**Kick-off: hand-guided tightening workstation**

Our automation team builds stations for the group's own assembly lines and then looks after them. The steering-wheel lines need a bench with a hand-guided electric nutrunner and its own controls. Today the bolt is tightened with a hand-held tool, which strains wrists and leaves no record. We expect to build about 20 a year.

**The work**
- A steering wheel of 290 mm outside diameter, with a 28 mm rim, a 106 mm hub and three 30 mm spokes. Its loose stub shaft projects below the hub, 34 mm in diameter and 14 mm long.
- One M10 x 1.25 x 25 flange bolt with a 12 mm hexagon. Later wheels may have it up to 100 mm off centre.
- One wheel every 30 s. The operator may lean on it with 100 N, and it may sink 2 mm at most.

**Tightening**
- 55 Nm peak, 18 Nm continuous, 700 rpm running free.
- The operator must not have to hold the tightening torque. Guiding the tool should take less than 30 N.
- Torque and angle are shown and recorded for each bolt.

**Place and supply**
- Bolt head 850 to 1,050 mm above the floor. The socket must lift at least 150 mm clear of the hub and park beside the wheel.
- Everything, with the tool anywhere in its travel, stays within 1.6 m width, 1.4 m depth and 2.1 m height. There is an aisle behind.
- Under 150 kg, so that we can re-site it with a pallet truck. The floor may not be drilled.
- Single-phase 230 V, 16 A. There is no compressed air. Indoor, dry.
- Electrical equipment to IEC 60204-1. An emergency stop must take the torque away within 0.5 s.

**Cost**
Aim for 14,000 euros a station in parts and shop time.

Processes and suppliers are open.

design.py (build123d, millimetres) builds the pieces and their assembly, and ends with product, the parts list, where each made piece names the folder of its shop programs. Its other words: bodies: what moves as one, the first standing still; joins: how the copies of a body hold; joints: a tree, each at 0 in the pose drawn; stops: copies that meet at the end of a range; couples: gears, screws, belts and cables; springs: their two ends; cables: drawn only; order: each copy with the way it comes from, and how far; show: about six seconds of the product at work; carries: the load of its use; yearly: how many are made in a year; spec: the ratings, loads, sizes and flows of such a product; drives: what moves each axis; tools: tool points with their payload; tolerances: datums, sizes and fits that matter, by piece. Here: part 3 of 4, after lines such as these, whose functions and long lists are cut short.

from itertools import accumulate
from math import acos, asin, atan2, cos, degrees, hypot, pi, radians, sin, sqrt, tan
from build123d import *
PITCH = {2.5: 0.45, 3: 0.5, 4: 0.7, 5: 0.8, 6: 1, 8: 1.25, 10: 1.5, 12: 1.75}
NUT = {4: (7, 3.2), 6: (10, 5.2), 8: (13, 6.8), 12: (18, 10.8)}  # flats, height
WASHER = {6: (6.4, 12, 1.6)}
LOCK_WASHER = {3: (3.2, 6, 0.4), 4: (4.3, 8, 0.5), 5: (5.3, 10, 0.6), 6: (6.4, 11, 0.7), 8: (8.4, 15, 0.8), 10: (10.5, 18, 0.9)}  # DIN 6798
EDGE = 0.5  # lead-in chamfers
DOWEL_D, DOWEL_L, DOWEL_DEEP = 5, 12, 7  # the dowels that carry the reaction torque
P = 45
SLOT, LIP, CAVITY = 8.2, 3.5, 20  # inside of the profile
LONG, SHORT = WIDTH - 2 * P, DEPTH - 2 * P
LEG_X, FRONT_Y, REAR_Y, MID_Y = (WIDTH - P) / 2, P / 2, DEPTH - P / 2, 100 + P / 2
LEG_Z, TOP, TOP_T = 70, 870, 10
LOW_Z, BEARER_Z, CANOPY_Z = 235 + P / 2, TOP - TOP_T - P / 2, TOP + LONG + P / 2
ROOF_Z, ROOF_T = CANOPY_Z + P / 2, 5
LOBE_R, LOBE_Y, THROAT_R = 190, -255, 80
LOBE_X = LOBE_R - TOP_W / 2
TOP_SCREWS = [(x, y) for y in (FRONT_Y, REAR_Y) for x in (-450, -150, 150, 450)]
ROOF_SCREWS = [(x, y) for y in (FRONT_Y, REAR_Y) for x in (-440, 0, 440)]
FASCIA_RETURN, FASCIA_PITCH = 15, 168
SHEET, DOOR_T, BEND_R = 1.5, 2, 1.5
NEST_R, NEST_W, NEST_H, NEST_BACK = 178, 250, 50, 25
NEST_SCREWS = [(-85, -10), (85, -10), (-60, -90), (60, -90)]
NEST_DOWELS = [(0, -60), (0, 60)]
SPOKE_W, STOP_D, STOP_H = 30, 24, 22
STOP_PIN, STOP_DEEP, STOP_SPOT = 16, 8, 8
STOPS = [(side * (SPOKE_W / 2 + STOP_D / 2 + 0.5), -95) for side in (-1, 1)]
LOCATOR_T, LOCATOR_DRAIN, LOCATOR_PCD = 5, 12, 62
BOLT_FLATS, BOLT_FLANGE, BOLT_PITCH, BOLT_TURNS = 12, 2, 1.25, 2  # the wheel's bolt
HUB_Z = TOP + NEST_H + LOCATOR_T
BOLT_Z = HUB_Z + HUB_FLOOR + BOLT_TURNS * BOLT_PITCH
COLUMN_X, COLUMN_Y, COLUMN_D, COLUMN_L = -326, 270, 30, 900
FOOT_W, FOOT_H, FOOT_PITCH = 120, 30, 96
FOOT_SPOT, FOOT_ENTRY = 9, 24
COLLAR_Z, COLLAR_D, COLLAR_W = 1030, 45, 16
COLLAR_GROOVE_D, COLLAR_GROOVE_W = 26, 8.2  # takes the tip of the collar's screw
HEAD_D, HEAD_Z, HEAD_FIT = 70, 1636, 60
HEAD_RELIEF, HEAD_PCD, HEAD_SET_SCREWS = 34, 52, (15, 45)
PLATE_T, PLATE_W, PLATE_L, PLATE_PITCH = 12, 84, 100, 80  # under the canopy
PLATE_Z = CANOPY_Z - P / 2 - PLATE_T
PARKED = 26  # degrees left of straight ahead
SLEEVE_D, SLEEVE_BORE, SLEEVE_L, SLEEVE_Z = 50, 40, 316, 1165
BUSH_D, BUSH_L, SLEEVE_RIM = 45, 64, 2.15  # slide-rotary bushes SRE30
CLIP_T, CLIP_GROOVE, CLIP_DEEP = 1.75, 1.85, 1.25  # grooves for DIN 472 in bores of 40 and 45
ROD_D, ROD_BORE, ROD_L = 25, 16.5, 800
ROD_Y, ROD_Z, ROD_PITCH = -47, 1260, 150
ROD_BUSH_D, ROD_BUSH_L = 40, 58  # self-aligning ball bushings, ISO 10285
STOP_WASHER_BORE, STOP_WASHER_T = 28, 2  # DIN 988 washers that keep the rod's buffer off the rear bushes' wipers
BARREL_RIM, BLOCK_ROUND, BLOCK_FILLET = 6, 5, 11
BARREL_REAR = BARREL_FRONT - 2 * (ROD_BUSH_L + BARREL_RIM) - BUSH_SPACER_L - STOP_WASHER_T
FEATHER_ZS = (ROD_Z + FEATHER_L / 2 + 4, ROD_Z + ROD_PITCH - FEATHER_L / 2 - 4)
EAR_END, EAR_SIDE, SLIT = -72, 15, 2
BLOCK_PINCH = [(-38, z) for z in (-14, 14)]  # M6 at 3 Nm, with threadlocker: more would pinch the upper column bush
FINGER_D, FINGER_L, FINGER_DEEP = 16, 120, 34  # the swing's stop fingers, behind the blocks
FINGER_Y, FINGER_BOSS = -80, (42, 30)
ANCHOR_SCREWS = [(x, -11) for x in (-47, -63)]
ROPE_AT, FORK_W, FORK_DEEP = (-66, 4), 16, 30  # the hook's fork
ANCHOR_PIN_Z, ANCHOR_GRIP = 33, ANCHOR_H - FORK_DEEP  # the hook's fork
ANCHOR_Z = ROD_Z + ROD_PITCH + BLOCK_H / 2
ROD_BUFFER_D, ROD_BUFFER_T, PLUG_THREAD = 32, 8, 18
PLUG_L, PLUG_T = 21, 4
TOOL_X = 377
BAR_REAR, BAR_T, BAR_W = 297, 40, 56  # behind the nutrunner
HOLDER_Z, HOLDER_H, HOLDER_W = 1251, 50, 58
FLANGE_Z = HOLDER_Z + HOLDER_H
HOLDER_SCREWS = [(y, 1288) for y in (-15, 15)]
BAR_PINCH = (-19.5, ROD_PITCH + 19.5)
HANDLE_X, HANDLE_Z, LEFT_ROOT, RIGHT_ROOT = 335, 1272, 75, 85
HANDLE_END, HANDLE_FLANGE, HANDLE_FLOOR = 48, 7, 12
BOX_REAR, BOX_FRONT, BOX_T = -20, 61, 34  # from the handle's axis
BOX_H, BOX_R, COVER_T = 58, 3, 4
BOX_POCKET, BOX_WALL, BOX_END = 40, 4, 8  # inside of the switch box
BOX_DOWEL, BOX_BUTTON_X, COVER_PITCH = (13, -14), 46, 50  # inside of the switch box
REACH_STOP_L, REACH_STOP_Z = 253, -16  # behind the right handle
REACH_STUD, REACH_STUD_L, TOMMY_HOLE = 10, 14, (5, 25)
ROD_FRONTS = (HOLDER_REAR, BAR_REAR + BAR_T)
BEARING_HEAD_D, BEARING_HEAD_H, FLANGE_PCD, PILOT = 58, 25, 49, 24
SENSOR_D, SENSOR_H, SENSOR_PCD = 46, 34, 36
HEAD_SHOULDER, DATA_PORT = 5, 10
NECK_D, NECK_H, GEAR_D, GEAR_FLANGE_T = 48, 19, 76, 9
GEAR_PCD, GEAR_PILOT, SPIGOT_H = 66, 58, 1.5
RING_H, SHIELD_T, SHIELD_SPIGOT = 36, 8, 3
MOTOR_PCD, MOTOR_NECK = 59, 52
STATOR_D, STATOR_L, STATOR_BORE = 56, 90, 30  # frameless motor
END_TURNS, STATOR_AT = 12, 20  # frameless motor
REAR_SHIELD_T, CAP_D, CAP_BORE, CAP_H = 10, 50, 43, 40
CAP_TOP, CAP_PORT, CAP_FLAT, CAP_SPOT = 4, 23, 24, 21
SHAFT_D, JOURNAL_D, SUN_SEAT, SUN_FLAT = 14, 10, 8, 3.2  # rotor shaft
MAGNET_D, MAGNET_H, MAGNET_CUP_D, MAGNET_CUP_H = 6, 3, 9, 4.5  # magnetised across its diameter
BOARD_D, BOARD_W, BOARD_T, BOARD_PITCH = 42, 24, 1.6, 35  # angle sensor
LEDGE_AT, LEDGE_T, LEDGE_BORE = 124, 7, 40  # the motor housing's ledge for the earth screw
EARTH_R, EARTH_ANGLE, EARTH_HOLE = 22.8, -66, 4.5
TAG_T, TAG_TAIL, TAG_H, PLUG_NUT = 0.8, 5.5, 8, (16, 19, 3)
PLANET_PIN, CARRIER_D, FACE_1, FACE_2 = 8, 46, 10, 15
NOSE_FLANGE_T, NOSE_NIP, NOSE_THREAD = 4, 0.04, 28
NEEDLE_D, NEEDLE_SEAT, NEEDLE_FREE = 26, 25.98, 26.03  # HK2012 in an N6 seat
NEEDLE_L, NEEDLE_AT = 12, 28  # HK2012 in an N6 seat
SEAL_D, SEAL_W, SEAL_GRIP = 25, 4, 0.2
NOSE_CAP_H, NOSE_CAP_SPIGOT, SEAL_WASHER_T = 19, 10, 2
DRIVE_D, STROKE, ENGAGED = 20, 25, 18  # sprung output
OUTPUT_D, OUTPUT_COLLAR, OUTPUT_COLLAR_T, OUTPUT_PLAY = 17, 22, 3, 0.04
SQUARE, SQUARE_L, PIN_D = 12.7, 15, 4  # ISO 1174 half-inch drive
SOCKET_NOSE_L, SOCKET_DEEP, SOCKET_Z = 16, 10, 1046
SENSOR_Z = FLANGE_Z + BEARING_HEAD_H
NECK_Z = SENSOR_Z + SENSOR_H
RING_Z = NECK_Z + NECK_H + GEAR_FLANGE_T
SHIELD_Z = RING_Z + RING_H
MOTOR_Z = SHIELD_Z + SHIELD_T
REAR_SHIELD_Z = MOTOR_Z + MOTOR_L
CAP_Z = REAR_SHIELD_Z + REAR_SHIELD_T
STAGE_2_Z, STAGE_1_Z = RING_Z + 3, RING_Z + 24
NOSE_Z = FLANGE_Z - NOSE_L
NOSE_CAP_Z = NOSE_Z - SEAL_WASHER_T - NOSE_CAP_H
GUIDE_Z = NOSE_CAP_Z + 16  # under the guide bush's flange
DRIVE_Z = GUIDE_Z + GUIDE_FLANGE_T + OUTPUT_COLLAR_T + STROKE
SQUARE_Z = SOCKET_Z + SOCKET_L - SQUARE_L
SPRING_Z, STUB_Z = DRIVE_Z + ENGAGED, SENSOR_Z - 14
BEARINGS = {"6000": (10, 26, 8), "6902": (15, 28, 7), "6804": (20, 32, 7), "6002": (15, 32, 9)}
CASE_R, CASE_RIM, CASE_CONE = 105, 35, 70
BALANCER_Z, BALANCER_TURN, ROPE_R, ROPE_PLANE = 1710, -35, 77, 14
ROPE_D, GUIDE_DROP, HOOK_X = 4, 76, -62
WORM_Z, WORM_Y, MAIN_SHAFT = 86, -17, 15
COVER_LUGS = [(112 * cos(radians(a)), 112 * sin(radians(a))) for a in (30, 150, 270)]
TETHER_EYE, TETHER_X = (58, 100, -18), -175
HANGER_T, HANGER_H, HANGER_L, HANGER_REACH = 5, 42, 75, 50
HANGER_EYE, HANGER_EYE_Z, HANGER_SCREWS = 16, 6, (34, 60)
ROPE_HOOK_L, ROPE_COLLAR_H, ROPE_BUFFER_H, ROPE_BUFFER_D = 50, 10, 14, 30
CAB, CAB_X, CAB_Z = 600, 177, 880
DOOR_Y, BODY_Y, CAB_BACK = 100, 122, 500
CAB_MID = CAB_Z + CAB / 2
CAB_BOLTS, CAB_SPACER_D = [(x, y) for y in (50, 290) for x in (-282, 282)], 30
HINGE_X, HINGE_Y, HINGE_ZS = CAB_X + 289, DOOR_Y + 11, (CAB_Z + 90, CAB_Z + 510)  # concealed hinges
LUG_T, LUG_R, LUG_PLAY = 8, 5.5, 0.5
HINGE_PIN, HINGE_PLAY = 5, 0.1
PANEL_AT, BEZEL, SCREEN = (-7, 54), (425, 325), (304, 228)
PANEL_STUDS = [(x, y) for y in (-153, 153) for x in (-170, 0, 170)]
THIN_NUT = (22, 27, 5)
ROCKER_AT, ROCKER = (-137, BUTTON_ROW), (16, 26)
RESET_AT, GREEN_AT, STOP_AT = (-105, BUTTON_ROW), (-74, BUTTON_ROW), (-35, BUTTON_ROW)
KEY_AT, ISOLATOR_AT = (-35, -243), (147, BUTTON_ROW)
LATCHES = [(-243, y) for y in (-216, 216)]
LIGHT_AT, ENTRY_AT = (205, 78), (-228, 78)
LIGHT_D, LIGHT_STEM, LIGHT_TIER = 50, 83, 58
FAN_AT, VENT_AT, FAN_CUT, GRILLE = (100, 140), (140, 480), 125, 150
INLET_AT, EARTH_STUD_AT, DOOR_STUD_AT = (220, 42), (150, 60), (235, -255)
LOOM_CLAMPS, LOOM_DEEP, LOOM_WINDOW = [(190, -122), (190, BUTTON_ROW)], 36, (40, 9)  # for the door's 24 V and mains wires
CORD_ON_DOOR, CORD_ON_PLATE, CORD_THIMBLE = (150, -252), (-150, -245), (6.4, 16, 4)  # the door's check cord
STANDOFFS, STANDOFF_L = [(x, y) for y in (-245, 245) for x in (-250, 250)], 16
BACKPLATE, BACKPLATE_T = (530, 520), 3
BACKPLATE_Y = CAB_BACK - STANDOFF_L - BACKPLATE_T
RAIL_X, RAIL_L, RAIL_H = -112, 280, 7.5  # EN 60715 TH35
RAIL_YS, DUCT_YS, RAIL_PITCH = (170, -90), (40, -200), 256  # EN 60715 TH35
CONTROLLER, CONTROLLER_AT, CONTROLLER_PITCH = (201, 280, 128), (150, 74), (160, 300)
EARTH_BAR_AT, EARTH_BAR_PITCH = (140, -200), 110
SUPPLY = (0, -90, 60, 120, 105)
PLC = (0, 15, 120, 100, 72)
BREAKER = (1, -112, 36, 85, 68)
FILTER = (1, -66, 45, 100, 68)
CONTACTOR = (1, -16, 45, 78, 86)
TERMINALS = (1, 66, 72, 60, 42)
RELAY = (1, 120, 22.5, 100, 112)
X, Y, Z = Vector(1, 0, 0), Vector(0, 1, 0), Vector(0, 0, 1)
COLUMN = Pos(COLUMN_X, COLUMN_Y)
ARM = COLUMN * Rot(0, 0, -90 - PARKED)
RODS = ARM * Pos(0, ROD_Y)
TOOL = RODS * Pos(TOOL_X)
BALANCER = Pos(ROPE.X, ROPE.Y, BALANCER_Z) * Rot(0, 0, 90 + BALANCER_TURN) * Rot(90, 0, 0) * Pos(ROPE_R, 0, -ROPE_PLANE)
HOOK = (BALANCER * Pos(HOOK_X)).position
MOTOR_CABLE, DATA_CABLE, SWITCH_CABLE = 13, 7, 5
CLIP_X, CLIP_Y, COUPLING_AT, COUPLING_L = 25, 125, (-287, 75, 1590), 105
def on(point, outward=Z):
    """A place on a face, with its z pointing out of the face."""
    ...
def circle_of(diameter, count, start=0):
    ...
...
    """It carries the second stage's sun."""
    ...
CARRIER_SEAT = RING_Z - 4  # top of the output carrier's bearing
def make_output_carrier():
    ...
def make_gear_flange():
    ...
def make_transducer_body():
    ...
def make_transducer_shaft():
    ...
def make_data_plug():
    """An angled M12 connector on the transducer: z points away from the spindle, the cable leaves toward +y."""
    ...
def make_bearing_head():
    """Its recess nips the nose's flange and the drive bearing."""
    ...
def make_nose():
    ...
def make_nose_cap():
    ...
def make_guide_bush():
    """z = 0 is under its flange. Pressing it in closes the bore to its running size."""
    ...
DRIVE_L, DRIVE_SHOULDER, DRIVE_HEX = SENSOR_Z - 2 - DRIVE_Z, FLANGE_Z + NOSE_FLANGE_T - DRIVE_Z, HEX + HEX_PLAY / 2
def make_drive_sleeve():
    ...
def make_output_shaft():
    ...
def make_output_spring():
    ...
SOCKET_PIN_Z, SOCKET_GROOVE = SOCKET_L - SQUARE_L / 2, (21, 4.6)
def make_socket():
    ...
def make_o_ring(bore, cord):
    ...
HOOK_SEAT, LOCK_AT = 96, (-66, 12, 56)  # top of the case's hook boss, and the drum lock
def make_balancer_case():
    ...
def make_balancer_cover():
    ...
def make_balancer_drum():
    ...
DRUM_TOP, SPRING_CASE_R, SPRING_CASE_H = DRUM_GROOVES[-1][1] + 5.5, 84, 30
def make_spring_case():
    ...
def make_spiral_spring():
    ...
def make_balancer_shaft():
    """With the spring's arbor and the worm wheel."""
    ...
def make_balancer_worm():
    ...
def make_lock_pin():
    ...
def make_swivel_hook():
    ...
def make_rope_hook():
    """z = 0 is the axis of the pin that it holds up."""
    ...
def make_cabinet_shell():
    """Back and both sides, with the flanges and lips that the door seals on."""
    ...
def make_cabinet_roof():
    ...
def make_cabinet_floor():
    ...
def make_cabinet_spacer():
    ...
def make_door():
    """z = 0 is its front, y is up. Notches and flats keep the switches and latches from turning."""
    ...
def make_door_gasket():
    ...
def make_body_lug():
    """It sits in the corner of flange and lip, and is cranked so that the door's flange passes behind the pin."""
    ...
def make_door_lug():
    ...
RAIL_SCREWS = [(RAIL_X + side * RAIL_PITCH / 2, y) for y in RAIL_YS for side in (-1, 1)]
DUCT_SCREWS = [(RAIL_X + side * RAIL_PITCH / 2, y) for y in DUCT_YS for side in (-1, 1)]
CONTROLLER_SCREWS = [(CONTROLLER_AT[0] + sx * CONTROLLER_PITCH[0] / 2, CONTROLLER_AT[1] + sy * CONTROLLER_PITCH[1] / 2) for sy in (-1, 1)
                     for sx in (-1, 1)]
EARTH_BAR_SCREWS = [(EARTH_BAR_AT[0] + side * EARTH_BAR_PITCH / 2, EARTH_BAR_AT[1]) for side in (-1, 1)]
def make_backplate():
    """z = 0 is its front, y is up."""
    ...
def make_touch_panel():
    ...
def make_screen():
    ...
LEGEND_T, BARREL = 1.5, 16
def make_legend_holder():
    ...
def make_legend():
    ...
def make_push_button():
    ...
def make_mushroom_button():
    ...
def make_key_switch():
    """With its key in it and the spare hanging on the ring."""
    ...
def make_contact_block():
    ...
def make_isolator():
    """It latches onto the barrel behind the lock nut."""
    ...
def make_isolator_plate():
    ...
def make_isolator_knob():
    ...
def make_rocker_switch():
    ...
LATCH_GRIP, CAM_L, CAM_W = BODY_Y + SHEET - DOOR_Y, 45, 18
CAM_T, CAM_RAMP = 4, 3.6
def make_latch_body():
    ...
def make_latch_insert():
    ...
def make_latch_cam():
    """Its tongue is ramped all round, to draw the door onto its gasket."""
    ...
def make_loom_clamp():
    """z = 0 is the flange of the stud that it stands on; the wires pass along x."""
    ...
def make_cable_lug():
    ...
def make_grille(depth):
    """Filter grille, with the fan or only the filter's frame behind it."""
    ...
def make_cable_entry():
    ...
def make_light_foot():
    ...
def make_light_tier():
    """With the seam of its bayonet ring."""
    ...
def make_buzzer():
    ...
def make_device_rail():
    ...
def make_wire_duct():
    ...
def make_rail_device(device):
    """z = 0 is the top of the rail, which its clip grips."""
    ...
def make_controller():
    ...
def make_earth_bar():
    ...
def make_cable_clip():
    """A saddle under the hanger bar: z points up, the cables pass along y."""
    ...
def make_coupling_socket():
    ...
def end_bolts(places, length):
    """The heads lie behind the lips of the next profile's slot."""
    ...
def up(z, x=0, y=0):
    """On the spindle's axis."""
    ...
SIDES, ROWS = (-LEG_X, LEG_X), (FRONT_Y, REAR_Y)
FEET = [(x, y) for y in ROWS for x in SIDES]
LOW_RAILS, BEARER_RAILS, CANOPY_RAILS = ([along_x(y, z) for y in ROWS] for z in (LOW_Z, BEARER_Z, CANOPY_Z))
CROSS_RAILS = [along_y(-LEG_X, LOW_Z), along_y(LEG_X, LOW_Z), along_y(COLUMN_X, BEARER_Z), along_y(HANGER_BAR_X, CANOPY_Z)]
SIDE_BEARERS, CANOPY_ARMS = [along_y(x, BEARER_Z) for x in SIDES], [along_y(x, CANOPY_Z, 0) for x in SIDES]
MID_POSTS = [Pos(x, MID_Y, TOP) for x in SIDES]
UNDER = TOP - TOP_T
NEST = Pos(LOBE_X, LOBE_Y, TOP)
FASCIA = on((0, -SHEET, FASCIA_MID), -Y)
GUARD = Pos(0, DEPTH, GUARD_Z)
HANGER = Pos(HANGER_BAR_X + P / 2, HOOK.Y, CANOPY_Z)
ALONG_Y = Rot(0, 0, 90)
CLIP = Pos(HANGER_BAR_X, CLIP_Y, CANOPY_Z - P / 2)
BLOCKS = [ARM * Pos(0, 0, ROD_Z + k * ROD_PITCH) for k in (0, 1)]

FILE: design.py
BUSH_IN = SLEEVE_RIM + CLIP_GROOVE
SLEEVE_ENDS = [ARM * on((0, 0, SLEEVE_Z)), ARM * on((0, 0, SLEEVE_Z + SLEEVE_L), -Z)]  # z points into the sleeve
BARRELS = [block * on(point, -way) for block in BLOCKS for point, way in BARREL_ENDS]
ROD_TAILS = [RODS * on((front - ROD_L, 0, ROD_Z + k * ROD_PITCH), X) for k, front in enumerate(ROD_FRONTS)]
FINGERS = [block * on((BARREL_REAR + FINGER_DEEP, FINGER_Y, 0), -X) for block in BLOCKS]
SWING_BUFFER = MID_POSTS[0] * Pos(P / 2)
BAR = RODS * Pos(BAR_REAR, 0, ROD_Z)
BOX = RODS * Pos(HANDLE_X, HOLDER_W / 2, HANDLE_Z)
COVER = BOX * on((BOX_FRONT, BOX_T / 2, 0), X)
BOX_GLAND = BOX * on((BOX_BUTTON_X, BOX_T / 2, -BOX_H / 2), -Z)
REACH_STOP = BOX * on((BOX_REAR, BOX_T / 2, REACH_STOP_Z), -X)
HANDLES = [RODS * on((HANDLE_X, -LEFT_ROOT, HANDLE_Z), -Y), RODS * on((HANDLE_X, RIGHT_ROOT, HANDLE_Z), Y)]
ROPE_HOOK = ARM * Pos(*ROPE_AT, ANCHOR_Z + ANCHOR_PIN_Z) * ALONG_Y
MOTOR_PLUG = TOOL * on((0, CAP_FLAT, CAP_Z + CAP_PORT), Y) * Rot(0, 0, 180)
DATA_PLUG = TOOL * on((0, -SENSOR_D / 2, SENSOR_Z + DATA_PORT), -Y) * Rot(0, 0, 75)
BOARD_Z = CAP_Z + SHIELD_SPIGOT
ROTOR_BEARINGS = [up(MOTOR_Z + SHIELD_SPIGOT - BEARINGS["6000"][2]), up(REAR_SHIELD_Z - SHIELD_SPIGOT)]
DRUM_BEARINGS = [BALANCER * Pos(0, 0, z) for z in (0, DRUM_TOP - BEARINGS["6002"][2])]
CABINET = Pos(CAB_X, BODY_Y, CAB_Z)
FRONT = on((CAB_X, DOOR_Y, CAB_MID), -Y)
BACK = on((CAB_X, BACKPLATE_Y, CAB_MID), -Y)
LIGHT = CABINET * Pos(*LIGHT_AT, CAB)
ENTRY = CABINET * Pos(*ENTRY_AT, CAB)
INLET = CABINET * on((-CAB / 2, *INLET_AT), -X)
STUDS = [CABINET * on((CAB / 2 - SHEET, *EARTH_STUD_AT), -X), FRONT * on((*DOOR_STUD_AT, -DOOR_T), -Z)]
DOOR_STUDS = [FRONT * on((*p, -DOOR_T), -Z) for p in (*LOOM_CLAMPS, CORD_ON_DOOR)]
TAG_Z = MOTOR_Z + LEDGE_AT + LEDGE_T + LOCK_WASHER[3][2]
EARTH_TAG = up(TAG_Z, *EARTH_SCREW_AT) * Rot(0, 0, EARTH_ANGLE + 180)
# A spigot centres each joint of the nutrunner. Its dowels (places, joint face, way of the head) are relieved toward the axis, and only take torque.
DOWELLED = [(FLANGE_DOWELS, FLANGE_Z, Z), (SENSOR_DOWELS, SENSOR_Z, Z), (SENSOR_DOWELS, NECK_Z, -Z), (GEAR_DOWELS, RING_Z, Z)]
LEGENDS = (RESET_AT, GREEN_AT, STOP_AT)

SPAN = hypot(LOBE_X - COLUMN_X, LOBE_Y - COLUMN_Y)
WORK_REACH = sqrt(SPAN ** 2 - ROD_Y ** 2) - TOOL_X
WORK_SWING = degrees(atan2(LOBE_Y - COLUMN_Y, LOBE_X - COLUMN_X) - asin(ROD_Y / SPAN)) + 90 + PARKED
WORK_LIFT = BOLT_Z + BOLT_FLANGE - SOCKET_Z


def device_place(device):
    return BACK * Pos(RAIL_X + device[1], RAIL_YS[device[0]], RAIL_H)


if __name__ == "__main__":
    joint_bolt = make_button_screw(8, 20)
    slot_nut_8 = make_slot_nut(8)
    slot_nut_6 = make_slot_nut(6)
    slot_nut_5 = make_slot_nut(5)
    front_leg = make_front_leg()
    rear_post = make_rear_post()
    mid_post = make_mid_post()
    low_rail = make_low_rail()
    bearer_rail = make_bearer_rail()
    canopy_rail = make_canopy_rail()
    cross_rail = make_cross_rail()
    side_bearer = make_side_bearer()
    canopy_arm = make_canopy_arm()
    foot_pad = make_foot_pad()
    foot_stem = make_foot_stem()
    foot_nut = make_nut(12)
    nut_8 = make_stop_nut()
    nut_6 = make_nut(6)
    nut_4 = make_nut(4)
    washer_6 = make_ring(*WASHER[6])
    top_screw = make_countersunk_screw(8, 20)
    post_screw = make_cap_screw(8, 25)
    roof_screw = make_button_screw(6, 16)
    fascia_screw = make_button_screw(5, 12)
    nest_screw = make_cap_screw(8, 30)
    nest_dowel = make_ring(0, 8, 24, 0.8)
    locator_screw = make_countersunk_screw(6, 20)
    reaction_stop = make_reaction_stop()
    column_bolt = make_cap_screw(8, 45)
    head_set_screw = make_set_screw(10, 20)
    head_screw = make_countersunk_screw(6, 25)
    hanger_screw = make_button_screw(8, 16)
    guard_screw = make_button_screw(8, 12)
    dowel = make_diamond_pin()
    column_bush = make_ring(COLUMN_D + 0.03, BUSH_D, BUSH_L, 1)
    column_clip = make_circlip(38, BUSH_D + 2 * CLIP_DEEP, CLIP_T)
    rod_bush = make_ring(ROD_D + 0.03, ROD_BUSH_D, ROD_BUSH_L, 1)
    rod_clip = make_circlip(34, ROD_BUSH_D + 2 * CLIP_DEEP, CLIP_T)
    arm_block = make_arm_block()
    block_screw = make_cap_screw(6, 25)
    feather_key = make_feather_key()
    bush_spacer = make_bush_spacer()
    stop_washer = make_ring(STOP_WASHER_BORE, ROD_BUSH_D - 0.1, STOP_WASHER_T)
    stop_finger = make_ring(0, FINGER_D, FINGER_L, 1.6)
    bumper = make_bumper()
    anchor_screw = make_cap_screw(5, 25)
    rod = make_rod()
    bar_screw = make_cap_screw(6, 35)
    holder_screw = make_cap_screw(8, 40)
    handle = make_handle()
    cover_screw = make_cap_screw(3, 8)
    handle_screw = make_cap_screw(10, 85)
    flange_screw = make_cap_screw(5, 50)
    sensor_screw = make_cap_screw(5, 55)
    gear_screw = make_cap_screw(4, 60)
    shield_screw = make_cap_screw(3, 16)
    cap_screw = make_cap_screw(3, 45)
    board_screw = make_cap_screw(2.5, 6)
    rotor_races = make_bearing("6000")
    carrier_races = make_bearing("6902")
    drive_races = make_bearing("6804")
    drum_races = make_bearing("6002")
    first_planet = make_planet(FACE_1)
    second_planet = make_planet(FACE_2)
    lug_screw = make_cap_screw(5, 16)
    cabinet_spacer = make_cabinet_spacer()
    clinch_nut = make_stepped([(8.7, 0.9), (11, 4)], [(6, 4.9)], -0.9)
    cabinet_screw = make_cap_screw(6, 30)
    standoff = make_ring(6, 8.7, STANDOFF_L)
    plate_screw = make_button_screw(6, 12)
    device_screw = make_button_screw(5, 8)
    stud = make_stepped([(14, 1), (6, 11)])
    body_lug = make_body_lug()
    door_lug = make_door_lug()
    cable_lug = make_cable_lug()
    loom_clamp = make_loom_clamp()
    hinge_pin = make_stepped([(HINGE_PIN + 0.08, LUG_T - LUG_PLAY), (HINGE_PIN, LUG_T + LUG_PLAY)], start=-LUG_T, edge=EDGE)
    cord_thimble = make_ring(*CORD_THIMBLE, 1)
    device_rail = make_device_rail()
    wire_duct = make_wire_duct()
    legend_holder = make_legend_holder()
    legend = make_legend()
    push_button = make_push_button()
    contact_block = make_contact_block()
    thin_nut = make_nut(*THIN_NUT)
    light_tier = make_light_tier()
    latch_body = make_latch_body()
    latch_insert = make_latch_insert()
    latch_cam = make_latch_cam()
    cam_screw = make_button_screw(6, 10)
    lock_washer_3, lock_washer_4, lock_washer_5, lock_washer_6, lock_washer_8, lock_washer_10 = (make_ring(*sizes) for sizes in LOCK_WASHER.values())

    assembly = Compound(children=[
        *[Pos(x, FRONT_Y, LEG_Z) * front_leg for x in SIDES],  # Front leg
        *[Pos(x, REAR_Y, LEG_Z) * rear_post for x in SIDES],  # Rear post
        *[Pos(p) * foot_pad for p in FEET],  # Foot pad
        *[Pos(*p, 10) * foot_stem for p in FEET],  # Foot stem
        *[Pos(*p, LEG_Z - NUT[12][1]) * foot_nut for p in FEET],  # Foot nut
        *[place * low_rail for place in LOW_RAILS],  # Low rail
        *[place * cross_rail for place in CROSS_RAILS],  # Cross rail
        *[place * bearer_rail for place in BEARER_RAILS],  # Bearer rail
        *[place * side_bearer for place in SIDE_BEARERS],  # Side bearer
        *[place * canopy_rail for place in CANOPY_RAILS],  # Canopy rail
        *[place * canopy_arm for place in CANOPY_ARMS],  # Canopy arm
        *[place * mid_post for place in MID_POSTS],  # Mid post
        SWING_BUFFER * make_swing_buffer(),  # Swing buffer-1
        *[place * joint_bolt for place in end_bolts(LOW_RAILS, LONG) + end_bolts(CROSS_RAILS, SHORT)],  # Joint bolt
        *[place * joint_bolt for place in end_bolts(BEARER_RAILS, LONG) + end_bolts(SIDE_BEARERS, SHORT) + end_bolts(CANOPY_RAILS, LONG)],  # Joint bolt
        *[place * joint_bolt for place in end_bolts(CANOPY_ARMS, SHORT + P)[1::2] + end_bolts(MID_POSTS, LONG)[1::2]],  # Joint bolt
        *[on((x, MID_Y, UNDER), -Z) * post_screw for x in SIDES],  # Post screw
        Pos(0, 0, UNDER) * make_worktop(),  # Worktop-1
        *[Pos(*p, TOP) * top_screw for p in TOP_SCREWS],  # Worktop screw
        *[Pos(*p, UNDER) * slot_nut_8 for p in TOP_SCREWS],  # Worktop nut
        Pos(0, 0, ROOF_Z) * make_roof_pane(),  # Roof pane-1
        *[Pos(*p, ROOF_Z + ROOF_T) * washer_6 for p in ROOF_SCREWS],  # Roof washer
        *[Pos(*p, ROOF_Z + ROOF_T + WASHER[6][2]) * roof_screw for p in ROOF_SCREWS],  # Roof screw
        *[Pos(*p, ROOF_Z) * slot_nut_6 for p in ROOF_SCREWS],  # Roof nut
        FASCIA * make_fascia(),  # Fascia-1
        FASCIA * Pos(0, FASCIA_SCREW_Y) * make_button_screw(8, 12),  # Fascia bolt-1
        FASCIA * Pos(0, FASCIA_SCREW_Y, -SHEET) * slot_nut_8,  # Canopy nut-1
        *[FASCIA * Pos(x, FASCIA_SCREW_Y) * fascia_screw for x in (-FASCIA_PITCH, FASCIA_PITCH)],  # Fascia screw
        *[FASCIA * Pos(x, FASCIA_SCREW_Y, -SHEET) * slot_nut_5 for x in (-FASCIA_PITCH, FASCIA_PITCH)],  # Small slot nut
        GUARD * make_rear_guard(),  # Rear guard-1
        *[GUARD * place * Pos(0, 0, SHEET) * guard_screw for place in GUARD_BOLTS],  # Guard screw
        *[GUARD * place * ALONG_Y * slot_nut_8 for place in GUARD_BOLTS],  # Guard nut

        NEST * make_nest(),  # Nest-1
        *[NEST * Pos(*p, -TOP_T) * nest_dowel for p in NEST_DOWELS],  # Nest dowel
        *[NEST * on((*p, -TOP_T), -Z) * nest_screw for p in NEST_SCREWS],  # Nest screw
        NEST * Pos(0, 0, NEST_H) * make_locator(),  # Locator-1
        *[NEST * Pos(*p, NEST_H + LOCATOR_T) * locator_screw for p in circle_of(LOCATOR_PCD, 3, 90)],  # Locator screw
        *[NEST * Pos(*p, NEST_H) * reaction_stop for p in STOPS],  # Reaction stop
        *[NEST * Pos(*p, NEST_H + STOP_H - STOP_SPOT) * bar_screw for p in STOPS],  # Stop screw
        Pos(LOBE_X, LOBE_Y, HUB_Z) * make_stub_shaft(),  # Stub shaft-1

        Pos(LOBE_X, LOBE_Y, HUB_Z) * make_steering_wheel(),  # Steering wheel-1
        Pos(LOBE_X, LOBE_Y, BOLT_Z) * Rot(0, 0, WORK_SWING - 90 - PARKED) * make_wheel_bolt(),  # Wheel bolt-1

        COLUMN * Pos(0, 0, TOP) * make_column_foot(),  # Column foot-1
        *[COLUMN * Pos(*p, TOP + FOOT_H - FOOT_SPOT) * column_bolt for p in FOOT_BOLTS],  # Column bolt
        *[COLUMN * on((*p, UNDER), -Z) * lock_washer_8 for p in FOOT_BOLTS],  # Column washer
        *[COLUMN * on((*p, UNDER - LOCK_WASHER[8][2]), -Z) * nut_8 for p in FOOT_BOLTS],  # Column nut
        COLUMN * on((0, -COLUMN_D / 2 - 20, TOP + FOOT_H / 2), -Y) * make_set_screw(12, 20),  # Foot set screw-1
        COLUMN * Pos(0, 0, TOP) * make_column(),  # Column-1
        COLUMN * Pos(0, 0, COLLAR_Z) * ALONG_Y * make_set_collar(),  # Column collar-1
        COLUMN * on((0, COLLAR_GROOVE_D / 2 + 10, COLLAR_Z + COLLAR_W / 2), Y) * make_set_screw(8, 10),  # Collar screw-1
        COLUMN * Pos(0, 0, COLLAR_Z + COLLAR_W) * make_column_buffer(),  # Column buffer-1
        COLUMN * Pos(0, 0, HEAD_Z) * make_column_head(),  # Column head-1
        *[COLUMN * on((-COLUMN_D / 2 - 20, 0, HEAD_Z + z), -X) * head_set_screw for z in HEAD_SET_SCREWS],  # Head set screw
        COLUMN * Pos(0, 0, PLATE_Z) * make_head_plate(),  # Head plate-1
        *[COLUMN * Pos(*p, PLATE_Z + PLATE_T) * head_screw for p in circle_of(HEAD_PCD, 4)],  # Head screw
        *[COLUMN * on((*p, PLATE_Z), -Z) * post_screw for p in PLATE_SCREWS],  # Head bolt
        *[COLUMN * on((*p, PLATE_Z + PLATE_T), -Z) * ALONG_Y * slot_nut_8 for p in PLATE_SCREWS],  # Canopy nut
        HANGER * make_hanger(),  # Hanger-1
        *[HANGER * on((HANGER_T, y, 0), X) * hanger_screw for y in HANGER_SCREWS],  # Hanger screw
        *[HANGER * on((0, y, 0), X) * slot_nut_8 for y in HANGER_SCREWS],  # Canopy nut
        on((TETHER_X, REAR_Y, CANOPY_Z - P / 2), -Z) * slot_nut_8,  # Canopy nut-6
        on((TETHER_X, REAR_Y, CANOPY_Z - P / 2), -Z) * make_ring(8.4, 22, HANGER_T, 1.5),  # Tether thimble-1
        on((TETHER_X, REAR_Y, CANOPY_Z - P / 2 - HANGER_T), -Z) * hanger_screw,  # Hanger screw-3
        CLIP * make_cable_clip(),  # Cable clip-1
        CLIP * on((0, 0, -3), -Z) * fascia_screw,  # Clip screw-1
        CLIP * on((0, 0, 0), -Z) * ALONG_Y * slot_nut_5,  # Small slot nut-3

        BALANCER * make_balancer_case(),  # Balancer case-1
        BALANCER * Pos(0, 0, -CASE_RIM) * make_balancer_cover(),  # Balancer cover-1
        *[BALANCER * on((*p, -CASE_RIM - 5), -Z) * lug_screw for p in COVER_LUGS],  # Balancer screw
        BALANCER * make_balancer_shaft(),  # Balancer shaft-1
        BALANCER * on((-27, WORM_Y, WORM_Z), -X) * make_balancer_worm(),  # Balancer worm-1
        BALANCER * on(LOCK_AT, -X) * make_lock_pin(),  # Drum lock-1
        BALANCER * make_balancer_drum(),  # Balancer drum-1
        BALANCER * make_spring_case(),  # Spring case-1
        BALANCER * Pos(0, 0, 3 - SPRING_CASE_H) * make_spiral_spring(),  # Spiral spring-1
        *[place * drum_races[0] for place in DRUM_BEARINGS],  # Drum bearing inner
        *[place * drum_races[1] for place in DRUM_BEARINGS],  # Drum bearing outer
        Pos(HOOK.X, HOOK.Y, BALANCER_Z + HOOK_SEAT) * make_swivel_hook(),  # Swivel hook-1
        ROPE_HOOK * make_rope_hook(),  # Rope hook-1
        ROPE_HOOK * Pos(0, 0, ROPE_HOOK_L) * make_ring(ROPE_D, 20, ROPE_COLLAR_H, 1),  # Rope collar-1
        ROPE_HOOK * Pos(0, 0, ROPE_HOOK_L + ROPE_COLLAR_H) * make_ring(ROPE_D, ROPE_BUFFER_D, ROPE_BUFFER_H, 2),  # Rope buffer-1

        SLEEVE_ENDS[0] * make_sleeve(),  # Sleeve-1
        *[end * Pos(0, 0, BUSH_IN) * column_bush for end in SLEEVE_ENDS],  # Column bush
        *[end * Pos(0, 0, BUSH_IN - CLIP_T) * column_clip for end in SLEEVE_ENDS],  # Column circlip
        *[ARM * on((FEATHER_FLOOR, 0, z), X) * ALONG_Y * feather_key for z in FEATHER_ZS],  # Block key
        *[place * arm_block for place in BLOCKS],  # Arm block
        *[place * on((x, EAR_SIDE - 4, z), Y) * block_screw for place in BLOCKS for x, z in BLOCK_PINCH],  # Block screw
        *[end * Pos(0, 0, BARREL_RIM + washer) * rod_bush for end, washer in zip(BARRELS, 2 * (0, STOP_WASHER_T))],  # Rod bush
        *[end * Pos(0, 0, BARREL_RIM) * stop_washer for end in BARRELS[1::2]],  # Stop washer
        *[end * Pos(0, 0, BARREL_RIM + ROD_BUSH_L) * bush_spacer for end in BARRELS[::2]],  # Bush spacer
        *[end * Pos(0, 0, BARREL_RIM - CLIP_T) * rod_clip for end in BARRELS],  # Rod circlip
        *[place * stop_finger for place in FINGERS],  # Stop finger
        *[place * Pos(0, 0, FINGER_L) * bumper for place in FINGERS],  # Bumper
        ARM * Pos(0, 0, ANCHOR_Z) * make_rope_anchor(),  # Rope anchor-1
        *[ARM * Pos(*p, ANCHOR_Z + ANCHOR_GRIP) * anchor_screw for p in ANCHOR_SCREWS],  # Anchor screw
        ARM * on((ANCHOR_BACK, ROPE_AT[1], ANCHOR_Z + ANCHOR_PIN_Z), -X) * bar_screw,  # Anchor pin-1

        *[tail * rod for tail in ROD_TAILS],  # Rod
        ROD_TAILS[1] * make_tail_plug(),  # Tail plug-1
        ROD_TAILS[1] * make_rod_buffer(),  # Rod buffer-1
        BAR * make_rod_bar(),  # Rod bar-1
        *[BAR * on((x, 14 - BAR_W / 2, z), -Y) * bar_screw for x, z in zip(BAR_PINCH_X, BAR_PINCH)],  # Bar screw
        up(HOLDER_Z) * make_tool_holder(),  # Tool holder-1
        *[BAR * on((0, y, z - ROD_Z), -X) * holder_screw for y, z in HOLDER_SCREWS],  # Holder screw
        BOX * make_switch_box(),  # Switch box-1
        BOX * on((BOX_DOWEL[0], -8, BOX_DOWEL[1]), Y) * make_ring(0, DOWEL_D, 16, EDGE),  # Box dowel-1
        COVER * make_switch_cover(),  # Switch cover-1
        *[COVER * Pos(0, side * COVER_PITCH / 2, COVER_T) * cover_screw for side in (-1, 1)],  # Cover screw
        COVER * Pos(0, 0, COVER_T) * make_thumb_button(24, 8),  # Start button-1
        COVER * on((0, 0, 0), -Z) * make_nut(12, 14, 2.5),  # Button nut-1
        BOX * Pos(BOX_BUTTON_X, BOX_T / 2, BOX_H / 2) * make_thumb_button(16, 8),  # Reverse button-1
        BOX_GLAND * make_gland(),  # Box gland-1
        REACH_STOP * make_reach_stop(),  # Reach stop-1
        REACH_STOP * Pos(0, 0, REACH_STOP_L) * bumper,  # Bumper-3
        HANDLES[0] * Pos(0, 0, HOLDER_W / 2 - LEFT_ROOT) * make_handle_spacer(),  # Handle spacer-1
        HANDLES[1] * Pos(0, 0, HOLDER_W / 2 + BOX_T - RIGHT_ROOT) * make_handle_ring(),  # Handle ring-1
        *[place * handle for place in HANDLES],  # Handle
        *[place * Pos(0, 0, HANDLE_FLOOR) * lock_washer_10 for place in HANDLES],  # Handle washer
        *[place * Pos(0, 0, HANDLE_FLOOR + LOCK_WASHER[10][2]) * handle_screw for place in HANDLES],  # Handle screw

        up(CAP_Z) * make_motor_cap(),  # Motor cap-1
        *[up(CAP_Z + CAP_H, *p) * lock_washer_3 for p in CAP_SCREWS],  # Cap washer
        *[up(CAP_Z + CAP_H + LOCK_WASHER[3][2], *p) * cap_screw for p in CAP_SCREWS],  # Cap screw
        MOTOR_PLUG * make_motor_plug(),  # Motor plug-1
        MOTOR_PLUG * on((0, 0, sqrt(CAP_BORE ** 2 - PLUG_NUT[1] ** 2) / 2 - CAP_FLAT), -Z) * Rot(0, 0, 30) * make_nut(*PLUG_NUT),  # Plug nut-1
        EARTH_TAG * make_earth_tag(),  # Earth tag-1
        *[EARTH_TAG * Pos(0, 0, z) * lock_washer_3 for z in (-LOCK_WASHER[3][2], TAG_T)],  # Tag washer
        EARTH_TAG * Pos(0, 0, TAG_T + LOCK_WASHER[3][2]) * cover_screw,  # Earth screw-1
        up(BOARD_Z) * make_sensor_board(),  # Sensor board-1
        *[up(BOARD_Z + BOARD_T, side * BOARD_PITCH / 2) * board_screw for side in (-1, 1)],  # Board screw
        up(REAR_SHIELD_Z) * make_rear_shield(),  # Rear shield-1
        up(REAR_SHIELD_Z - SHIELD_SPIGOT + BEARINGS["6000"][2]) * make_wave_spring(),  # Wave spring-1
        *[up(CAP_Z, *p) * lock_washer_3 for p in circle_of(MOTOR_PCD, 4, 45)],  # Shield washer
        *[up(CAP_Z + LOCK_WASHER[3][2], *p) * shield_screw for p in circle_of(MOTOR_PCD, 4, 45)],  # Shield screw
        up(MOTOR_Z) * make_motor_housing(),  # Motor housing-1
        up(MOTOR_Z + STATOR_AT) * make_stator(),  # Stator-1
        up(MOTOR_Z + STATOR_AT) * make_ring(SHAFT_D, STATOR_BORE - 1, STATOR_L, EDGE),  # Rotor-1
        up(STAGE_1_Z) * make_rotor_shaft(),  # Rotor shaft-1
        up(CAP_Z - MAGNET_H) * make_ring(0, MAGNET_D, MAGNET_H),  # Sensor magnet-1
        up(CAP_Z - MAGNET_CUP_H) * make_magnet_cup(),  # Magnet cup-1
        *[place * rotor_races[0] for place in ROTOR_BEARINGS],  # Rotor bearing inner
        *[place * rotor_races[1] for place in ROTOR_BEARINGS],  # Rotor bearing outer
        up(SHIELD_Z) * make_front_shield(),  # Front shield-1
        up(RING_Z) * make_ring_gear(),  # Ring gear-1
        up(STAGE_1_Z) * make_sun(),  # Sun-1
        *[up(STAGE_1_Z, *p) * first_planet for p in PLANETS],  # First planet
        up(STAGE_1_Z) * make_first_carrier(),  # First carrier-1
        *[up(STAGE_2_Z, *p) * second_planet for p in PLANETS],  # Second planet
        up(STAGE_2_Z) * make_output_carrier(),  # Output carrier-1
        up(CARRIER_SEAT - BEARINGS["6902"][2]) * carrier_races[0],  # Carrier bearing inner-1
        up(CARRIER_SEAT - BEARINGS["6902"][2]) * carrier_races[1],  # Carrier bearing outer-1
        up(NECK_Z) * make_gear_flange(),  # Gear flange-1
        *[TOOL * on((*p, NECK_Z + NECK_H), -Z) * lock_washer_4 for p in circle_of(GEAR_PCD, 4, 45)],  # Gear washer
        *[TOOL * on((*p, NECK_Z + NECK_H - LOCK_WASHER[4][2]), -Z) * gear_screw for p in circle_of(GEAR_PCD, 4, 45)],  # Gear screw
        up(SENSOR_Z) * make_transducer_body(),  # Transducer body-1
        up(SENSOR_Z) * make_transducer_shaft(),  # Transducer shaft-1
        DATA_PLUG * make_data_plug(),  # Data plug-1
        up(FLANGE_Z) * make_bearing_head(),  # Bearing head-1
        *[TOOL * on((*p, FLANGE_Z + 13), -Z) * sensor_screw for p in circle_of(SENSOR_PCD, 4)],  # Transducer screw
        *[TOOL * on((*p, HOLDER_Z + 10), -Z) * flange_screw for p in circle_of(FLANGE_PCD, 4, 45)],  # Flange screw
        *[up(z, *p) * Location(Plane((0, 0, 0), Vector(p), head)) * dowel for places, z, head in DOWELLED for p in places],  # Spindle dowel
        up(NOSE_Z) * make_nose(),  # Nose-1
        up(DRIVE_Z) * make_drive_sleeve(),  # Drive sleeve-1
        up(DRIVE_Z + DRIVE_SHOULDER - BEARINGS["6804"][2]) * drive_races[0],  # Drive bearing inner-1
        up(DRIVE_Z + DRIVE_SHOULDER - BEARINGS["6804"][2]) * drive_races[1],  # Drive bearing outer-1
        up(DRIVE_Z + DRIVE_SHOULDER - BEARINGS["6804"][2] - 1.2) * make_circlip(DRIVE_D - 1, 23.6, 1.2),  # Drive circlip-1
        up(NOSE_Z + NEEDLE_AT) * make_ring(DRIVE_D + 0.03, NEEDLE_FREE, NEEDLE_L, EDGE),  # Needle cup-1
        up(NOSE_Z - SEAL_WASHER_T) * make_ring(NOSE_THREAD + 0.5, 37, SEAL_WASHER_T),  # Sealing washer-1
        up(NOSE_CAP_Z) * make_nose_cap(),  # Nose cap-1
        up(GUIDE_Z) * make_guide_bush(),  # Guide bush-1
        up(NOSE_CAP_Z) * make_ring(OUTPUT_D - OUTPUT_PLAY, SEAL_D + SEAL_GRIP, SEAL_W, 0.3),  # Lip seal-1
        up(SPRING_Z) * make_output_spring(),  # Output spring-1
        up(SQUARE_Z) * make_output_shaft(),  # Output shaft-1
        up(SOCKET_Z) * make_socket(),  # Socket-1
        TOOL * on((-10, 0, SOCKET_Z + SOCKET_PIN_Z), X) * make_ring(0, PIN_D, 20, 0.4),  # Socket pin-1
        up(SOCKET_Z + SOCKET_PIN_Z) * make_o_ring(SOCKET_GROOVE[0] - 1, 2.5),  # Socket ring-1
        Pos(COUPLING_AT) * Pos(0, 0, 12) * make_coupling_socket(),  # Coupling socket-1
        Pos(COUPLING_AT) * Pos(0, 0, -16) * make_ring(MOTOR_CABLE, 22, 28, 1),  # Coupling nut-1
        Pos(COUPLING_AT) * Pos(0, 0, -98) * make_stepped([(18, 14), (23, 48), (17, 20)], [(MOTOR_CABLE, 8), (0, 74)], edge=1),  # Coupling plug-1

        CABINET * make_cabinet_shell(),  # Cabinet shell-1
        CABINET * Pos(0, 0, CAB) * make_cabinet_roof(),  # Cabinet roof-1
        CABINET * Rot(0, 180, 0) * make_cabinet_floor(),  # Cabinet floor-1
        *[CABINET * Pos(*p, TOP - CAB_Z) * cabinet_spacer for p in CAB_BOLTS],  # Cabinet spacer
        *[CABINET * Pos(*p, SHEET) * clinch_nut for p in CAB_BOLTS],  # Clinch nut
        *[CABINET * on((*p, UNDER - CAB_Z), -Z) * lock_washer_6 for p in CAB_BOLTS],  # Bond washer
        *[CABINET * on((*p, UNDER - CAB_Z - LOCK_WASHER[6][2]), -Z) * cabinet_screw for p in CAB_BOLTS],  # Cabinet screw
        *[Pos(HINGE_X, HINGE_Y, z) * body_lug for z in (HINGE_ZS[0] - LUG_T, HINGE_ZS[1] + LUG_PLAY)],  # Body lug
        *[on((HINGE_X, HINGE_Y, z), way) * hinge_pin for z, way in zip(HINGE_ZS, (Z, -Z))],  # Hinge pin
        *[Pos(HINGE_X, HINGE_Y, z) * door_lug for z in (HINGE_ZS[0], HINGE_ZS[1] - LUG_T)],  # Door lug
        FRONT * make_door(),  # Door-1
        FRONT * Pos(0, 0, -DOOR_T) * make_door_gasket(),  # Door gasket-1
        FRONT * Pos(PANEL_AT) * make_touch_panel(),  # Touch panel-1
        FRONT * Pos(PANEL_AT) * Pos(0, 4, 3) * make_screen(),  # Screen-1
        *[FRONT * Pos(PANEL_AT) * on((*p, -DOOR_T), -Z) * nut_4 for p in PANEL_STUDS],  # Panel nut
        *[FRONT * Pos(p) * legend_holder for p in LEGENDS[:2]],  # Legend holder
        FRONT * Pos(STOP_AT) * legend_holder,  # Stop holder-1
        *[FRONT * Pos(p) * Pos(0, 22.5, LEGEND_T) * legend for p in LEGENDS[:2]],  # Legend
        FRONT * Pos(STOP_AT) * Pos(0, 22.5, LEGEND_T) * legend,  # Stop legend-1
        FRONT * Pos(*RESET_AT, LEGEND_T) * push_button,  # Reset button-1
        FRONT * Pos(*GREEN_AT, LEGEND_T) * push_button,  # Green button-1
        FRONT * Pos(*STOP_AT, LEGEND_T) * make_mushroom_button(),  # Emergency stop-1
        FRONT * Pos(KEY_AT) * make_key_switch(),  # Key switch-1
        *[FRONT * Pos(*p, -DOOR_T) * contact_block for p in (*LEGENDS, KEY_AT)],  # Contact block
        FRONT * Pos(ROCKER_AT) * make_rocker_switch(),  # Rocker switch-1
        FRONT * Pos(ISOLATOR_AT) * make_isolator_plate(),  # Isolator plate-1
        FRONT * Pos(*ISOLATOR_AT, 8) * make_isolator_knob(),  # Isolator knob-1
        FRONT * Pos(*ISOLATOR_AT, -DOOR_T - THIN_NUT[2]) * make_isolator(),  # Isolator-1
        *[FRONT * Pos(p) * latch_body for p in LATCHES],  # Latch body
        *[FRONT * Pos(p) * latch_insert for p in LATCHES],  # Latch insert
        *[FRONT * on((*p, -DOOR_T), -Z) * thin_nut for p in LATCHES],  # Lock nut
        *[FRONT * Pos(*p, -LATCH_GRIP) * latch_cam for p in LATCHES],  # Latch cam
        *[FRONT * on((*p, -LATCH_GRIP - CAM_T), -Z) * cam_screw for p in LATCHES],  # Cam screw
        *[place * stud for place in STUDS],  # Earth stud
        *[place * Pos(0, 0, 1) * cable_lug for place in STUDS],  # Earth lug
        *[place * Pos(0, 0, 2) * lock_washer_6 for place in STUDS],  # Earth washer
        *[place * Pos(0, 0, 2 + LOCK_WASHER[6][2]) * nut_6 for place in STUDS],  # Earth nut
        *[place * stud for place in DOOR_STUDS],  # Door stud
        *[place * Pos(0, 0, 1) * loom_clamp for place in DOOR_STUDS[:2]],  # Loom clamp
        DOOR_STUDS[2] * Pos(0, 0, 1) * cord_thimble,  # Cord thimble-1
        *[place * Pos(0, 0, 1 + CORD_THIMBLE[2]) * nut_6 for place in DOOR_STUDS],  # Stud nut
        BACK * Pos(CORD_ON_PLATE) * cord_thimble,  # Cord thimble-2
        BACK * Pos(*CORD_ON_PLATE, CORD_THIMBLE[2]) * roof_screw,  # Cord screw-1
        BACK * on((*CORD_ON_PLATE, -BACKPLATE_T), -Z) * nut_6,  # Stud nut-4
        LIGHT * make_light_foot(),  # Light foot-1
        LIGHT * Pos(0, 0, LIGHT_STEM) * light_tier,  # Green light-1
        LIGHT * Pos(0, 0, LIGHT_STEM + LIGHT_TIER) * light_tier,  # Red light-1
        LIGHT * Pos(0, 0, LIGHT_STEM + 2 * LIGHT_TIER) * make_buzzer(),  # Buzzer-1
        LIGHT * on((0, 0, -SHEET), -Z) * thin_nut,  # Lock nut-3
        ENTRY * make_cable_entry(),  # Cable entry-1
        ENTRY * on((0, 0, -SHEET), -Z) * make_nut(32, 38, 6),  # Entry nut-1
        INLET * make_stepped([(18, 20), (22, 14), (34, 6), (28, 34)], start=-34, edge=1),  # Mains inlet-1
        INLET * on((0, 0, -SHEET), -Z) * thin_nut,  # Lock nut-4
        FRONT * on((*ISOLATOR_AT, -DOOR_T), -Z) * thin_nut,  # Lock nut-5
        CABINET * on((-CAB / 2, *FAN_AT), -X) * make_grille(45),  # Filter fan-1
        CABINET * on((CAB / 2, *VENT_AT), X) * make_grille(16),  # Outlet filter-1
        *[BACK * Pos(*p, -BACKPLATE_T - STANDOFF_L) * standoff for p in STANDOFFS],  # Standoff
        BACK * make_backplate(),  # Backplate-1
        *[BACK * Pos(p) * plate_screw for p in STANDOFFS],  # Backplate screw
        *[BACK * Pos(RAIL_X, y) * device_rail for y in RAIL_YS],  # Device rail
        *[BACK * Pos(RAIL_X, y) * wire_duct for y in DUCT_YS],  # Wire duct
        BACK * Pos(CONTROLLER_AT) * make_controller(),  # Controller-1
        BACK * Pos(EARTH_BAR_AT) * make_earth_bar(),  # Earth bar-1
        *[BACK * Pos(*p, 1) * device_screw for p in RAIL_SCREWS],  # Device screw
        *[BACK * Pos(*p, 2) * device_screw for p in DUCT_SCREWS + CONTROLLER_SCREWS],  # Device screw
        *[BACK * Pos(*p, 2) * lock_washer_5 for p in EARTH_BAR_SCREWS],  # Bar washer
        *[BACK * Pos(*p, 2 + LOCK_WASHER[5][2]) * device_screw for p in EARTH_BAR_SCREWS],  # Device screw
        device_place(SUPPLY) * make_rail_device(SUPPLY),  # Power supply-1
        device_place(PLC) * make_rail_device(PLC),  # PLC-1
        device_place(TERMINALS) * make_rail_device(TERMINALS),  # Terminals-1
        device_place(BREAKER) * make_rail_device(BREAKER),  # Breaker-1
        device_place(FILTER) * make_rail_device(FILTER),  # Mains filter-1
        device_place(CONTACTOR) * make_rail_device(CONTACTOR),  # Contactor-1
        device_place(RELAY) * make_rail_device(RELAY),  # Safety relay-1
    ])


# ---------------------------------------------------------------- product
def made(material, finish, **more):
    return {"material": material, "finish": finish, **more}


def bought(name, finish=None, material=None, grams=None, *threads, **more):
    given = {"bought": name, "finish": finish, "material": material, "grams": grams, "threads": list(threads), **more}
    return {key: value for key, value in given.items() if value}


def thread(male, d, pitch, start, end):
    point = lambda p: list(p) if isinstance(p, tuple) else [0, 0, p]
    return {"male": male, "d": d, "pitch": pitch, "from": point(start), "to": point(end)}


def slot_nut(size):
    return bought(f"T-slot nut M{size}, slot 8", "zinc steel", "steel", 15, thread(False, size, PITCH[size], 1.5 - LIP, -10))


def named(piece, *numbers):
    return [f"{piece}-{k}" for k in numbers]


def first(count, *pieces):
    return [f"{piece}-{k + 1}" for piece in pieces for k in range(count)]


def one(*pieces):
    return first(1, *pieces)


def spot(place, *point):
    return [round(v, 3) for v in (place * Pos(*point)).position]

def way(place, direction):
    return Plane(place).from_local_coords(direction) - place.position


def put(copies, direction=None, travel=60, **more):
    return {"put": copies, **({"from": [round(v, 5) for v in direction], "travel": travel} if direction else {}), **more}


def group(name, *steps):
    return {"group": name, "steps": list(steps)}


OUT, RIGHT, AXLE = way(ARM, X), way(ARM, Y), way(BALANCER, Z)
EXTRUSION, ALLOY, SHAFTING, STEEL = "aluminium 6063-T6", "aluminium 6061-T6", "hardened shaft steel", "steel DC01"
CLEAR_ANODISED, BLACK, GREY, CAST_GREY = "aluminium", "#16161a anodised", "#c9ccc6 paint", "#93a096 paint"
BALANCER_UNIT = "spring balancer 14-18 kg, 1.5 m rope, with worm tensioner, drum lock and spring-break catch"
MOTOR_UNIT = "frameless brushless servo motor 56 x 90, 320 V, 1 Nm, 3.1 Nm peak, 14000 rpm, with thermistor"
GEAR_UNIT = "planetary gearbox set 19.36:1, two stages, module 1, 60 Nm, planets on needle rollers"
SENSOR_UNIT = "contactless torque transducer 60 Nm, 24 V, with angled M12 plug"
LIGHT_UNIT = "LED stack light 50 mm, 24 V 4 W, red, green and buzzer"
PANEL_UNIT = "panel PC 15 inch with resistive touch film, 24 V 30 W"
ISOLATOR_UNIT = "rotary isolator switch 2-pole 230 V 20 A, door mounted, finger-safe terminals"
COUPLING_UNIT = "inline hybrid cable connector M17 with cable clamps, 320 V 16 A and screened signals"
LATCH_UNIT, FOOT_UNIT = "quarter-turn latch 22 mm", "levelling foot 80 x M12"
BARREL_THREAD = thread(True, 22, 1.5, 0, -BARREL)

PIECES = {
    **{name: made(EXTRUSION, CLEAR_ANODISED) for name in CUTS},
    "Worktop": made(ALLOY, CLEAR_ANODISED),
    "Roof pane": made("acrylic", "clear"),
    "Fascia": made(STEEL, "#bdbcba paint"),
    "Rear guard": made(ALLOY, "#bdbcba paint"),
    "Nest": made("acetal (POM)", "#16161a plastic"),
    "Locator": made("alloy steel 42CrMo4", "blackened steel"),
    "Reaction stop": made("acetal (POM)", "black plastic"),
    "Column foot": made(ALLOY, CLEAR_ANODISED),
    "Column": made(SHAFTING, "chrome"),
    "Column buffer": made("rubber NBR", "black rubber"),
    "Column head": made(ALLOY, CAST_GREY),
    "Head plate": made(ALLOY, CAST_GREY),
    "Hanger": made("mild steel S235", "#3a4034 paint"),
    "Sleeve": made(ALLOY, CLEAR_ANODISED),
    "Arm block": made(ALLOY, "#a9b3ab anodised"),
    "Rope anchor": made(ALLOY, BLACK),
    "Rod": made(SHAFTING, "chrome", threads=[thread(False, PLUG_THREAD, 1.5, 0, PLUG_L + 3)]),
    "Tail plug": made("free-cutting steel 11SMnPb30", "blackened steel", threads=[thread(True, PLUG_THREAD, 1.5, 3, PLUG_L)]),
    "Rod buffer": made("rubber NBR", "black rubber"),
    "Rod bar": made(ALLOY, CLEAR_ANODISED),
    "Tool holder": made(ALLOY, BLACK),
    "Switch box": made(ALLOY, CLEAR_ANODISED, threads=[
        thread(False, REACH_STUD, PITCH[REACH_STUD], *[(BOX_REAR + deep, BOX_T / 2, REACH_STOP_Z) for deep in (0, REACH_STUD_L + 3)]),
        *[thread(False, 12, pitch, *[(BOX_BUTTON_X, BOX_T / 2, side * (BOX_H / 2 - deep)) for deep in (0, BOX_END)])
          for side, pitch in ((1, 1), (-1, 1.5))]]),
    "Switch cover": made(ALLOY, "#14307c anodised"),
    "Handle spacer": made(ALLOY, BLACK),
    "Handle ring": made(ALLOY, "#9c1c1c anodised"),
    "Handle": made(ALLOY, CLEAR_ANODISED),
    "Motor cap": made(ALLOY, BLACK),
    "Sensor board": made("FR4", "green"),
    "Rear shield": made(ALLOY, BLACK),
    "Motor housing": made(ALLOY, BLACK),
    "Rotor shaft": made("alloy steel 42CrMo4", "steel"),
    "Magnet cup": made("brass C360", "brass"),
    "Guide bush": made("phosphor bronze", "bronze"),
    "Front shield": made(ALLOY, BLACK),
    "Gear flange": made("aluminium 7075-T6", BLACK),
    "Bearing head": made("aluminium 7075-T6", BLACK),
    "Nose": made("stainless steel 303", "stainless steel", threads=[thread(False, NOSE_THREAD, 1, 0, NOSE_CAP_SPIGOT - 1)]),
    "Nose cap": made("stainless steel 303", "stainless steel", threads=[thread(True, NOSE_THREAD, 1, NOSE_CAP_H + 2, NOSE_CAP_H + NOSE_CAP_SPIGOT)]),
    "Drive sleeve": made("case-hardening steel 16MnCr5", "steel"),
    "Output spring": made("spring steel", "steel"),
    "Output shaft": made("alloy steel 42CrMo4", "blackened steel"),
    "Socket": made("alloy steel 42CrMo4", "blackened steel"),
    **{name: made(STEEL, GREY) for name in ("Cabinet shell", "Cabinet roof", "Cabinet floor", "Door")},
    **{name: made("mild steel S235", GREY) for name in ("Body lug", "Door lug")},
    "Cabinet spacer": made(ALLOY, BLACK),
    "Backplate": made("galvanised steel DX51D", "zinc steel"),
    "Swing buffer": made("TPU", "#16222a plastic"),
    "Bush spacer": made(ALLOY, "aluminium"),
    "Reach stop": made(ALLOY, CLEAR_ANODISED, threads=[thread(True, REACH_STUD, PITCH[REACH_STUD], -3, -REACH_STUD_L)]),
}
for name, piece in PIECES.items():
    piece["folder"] = name.lower().replace(" ", "_")

STANDARD = {
    "ISO7380 M8x20": ["Joint bolt"], "ISO7380 M8x16": ["Hanger screw"], "ISO7380 M6x16": ["Roof screw", "Cord screw"],
    "ISO7380 M6x12": ["Backplate screw"],
    "ISO7380 M6x10": ["Cam screw"], "ISO7380 M5x12": ["Fascia screw", "Clip screw"], "ISO7380 M5x8": ["Device screw"],
    "ISO4762 M10x85": ["Handle screw"], "ISO4762 M8x45": ["Column bolt"], "ISO4762 M8x40": ["Holder screw"],
    "ISO4762 M8x30": ["Nest screw"], "ISO4762 M8x25": ["Post screw", "Head bolt"], "ISO4762 M6x35": ["Bar screw", "Stop screw", "Anchor pin"],
    "ISO4762 M6x30": ["Cabinet screw"], "ISO4762 M6x25": ["Block screw"],
    "ISO4762 M5x55": ["Transducer screw"], "ISO4762 M5x50": ["Flange screw"], "ISO4762 M5x25": ["Anchor screw"], "ISO4762 M5x16": ["Balancer screw"],
    "ISO4762 M4x60": ["Gear screw"], "ISO4762 M3x45": ["Cap screw"], "ISO4762 M3x16": ["Shield screw"],
    "ISO4762 M3x8": ["Cover screw", "Earth screw"], "ISO4762 M2.5x6": ["Board screw"],
    "ISO10642 M8x20": ["Worktop screw"], "ISO10642 M6x25": ["Head screw"], "ISO10642 M6x20": ["Locator screw"],
    "ISO4026 M12x20": ["Foot set screw"], "ISO4026 M10x20": ["Head set screw"], "ISO4026 M8x10": ["Collar screw"],
    "ISO4032 M12": ["Foot nut"], "ISO7040 M8": ["Column nut"], "ISO4032 M6": ["Earth nut", "Stud nut"], "ISO4032 M4": ["Panel nut"],
    "ISO7089 M6": ["Roof washer"], "ISO2338 16x120": ["Stop finger"],
    "ISO2338 8x24": ["Nest dowel"], "ISO2338 5x16": ["Box dowel"], "ISO2338 4x20": ["Socket pin"],
    "CLINCH M6": ["Clinch nut"], "STANDOFF M6x16": ["Standoff"], "MAGNET 6x3": ["Sensor magnet"], "ORING 20x2.5": ["Socket ring"],
    "BEARING 6000": ["Rotor bearing inner", "Rotor bearing outer"], "BEARING 6902": ["Carrier bearing inner", "Carrier bearing outer"],
    "BEARING 6804": ["Drive bearing inner", "Drive bearing outer"],
}
PIECES |= {piece: bought(name) for name, pieces in STANDARD.items() for piece in pieces}
PIECES |= {
    "Fascia bolt": bought("ISO7380 M8x12", "blackened steel"),
    "Guard screw": bought("ISO7380 M8x12", "blackened steel"),
    "Spindle dowel": bought("diamond locating pin 5 x 12, hardened, shank 5 m6 x 6, head 4.95 on lands of 1.5", "steel", "steel", 1.5),
    "Hinge pin": bought("grooved pin ISO 8745 5x16, half-length taper grooves", "steel", "steel", 2.4),
    "Bond washer": bought("serrated lock washer DIN 6798 A6", "zinc steel", "spring steel", 0.4),
    "Button nut": bought("lock nut M12x1", "chrome", "brass", 1.1, thread(False, 12, 1, 0, 2.5)),
    "Plug nut": bought("lock nut M16x1", "chrome", "brass", 2.6, thread(False, 16, 1, 0, PLUG_NUT[2])),
    "Earth tag": bought("flag ring terminal M3, 1.5 mm2", "copper", "copper", 0.6),
    "Door stud": bought("weld stud M6x12 with flange", "copper", "steel", 3.5, thread(True, 6, 1, 1, 12)),
    "Loom clamp": bought("cable clamp for a flat loom, on a stud", "black plastic", "PA6", 10),
    "Cord thimble": bought("round rope thimble for M6, on a 2 mm door check cord", "zinc steel", "steel", 4.5),
    **{name: bought("serrated lock washer DIN 6798 A3", "blackened steel", "spring steel", 0.06) for name in ("Cap washer", "Shield washer")},
    "Tag washer": bought("serrated lock washer DIN 6798 A3", "zinc steel", "spring steel", 0.06),
    "Gear washer": bought("serrated lock washer DIN 6798 A4", "blackened steel", "spring steel", 0.14),
    "Column washer": bought("serrated lock washer DIN 6798 A8", "zinc steel", "spring steel", 0.8),
    "Handle washer": bought("serrated lock washer DIN 6798 A10", "zinc steel", "spring steel", 1.2),
    "Wave spring": bought("wave spring 20 x 25.5 x 0.3 for a 26 bearing seat, 3.2 free, 40 N at 2", "steel", "spring steel", 0.5, flexible=True),
    "Block key": bought("parallel key DIN 6885 A 5x5x20", "steel", "steel", 3.7),
    "Bumper": bought("push-on rubber bumper tip 28, for a 16 pin", "#8c928c rubber", "rubber NBR", 14),
    "Bar washer": bought("serrated lock washer DIN 6798 A5", "zinc steel", "spring steel", 0.3),
    "Earth washer": bought("serrated lock washer DIN 6798 A6", "zinc steel", "spring steel", 0.4),
    "Foot pad": bought(FOOT_UNIT, "black plastic", "PA6", 70),
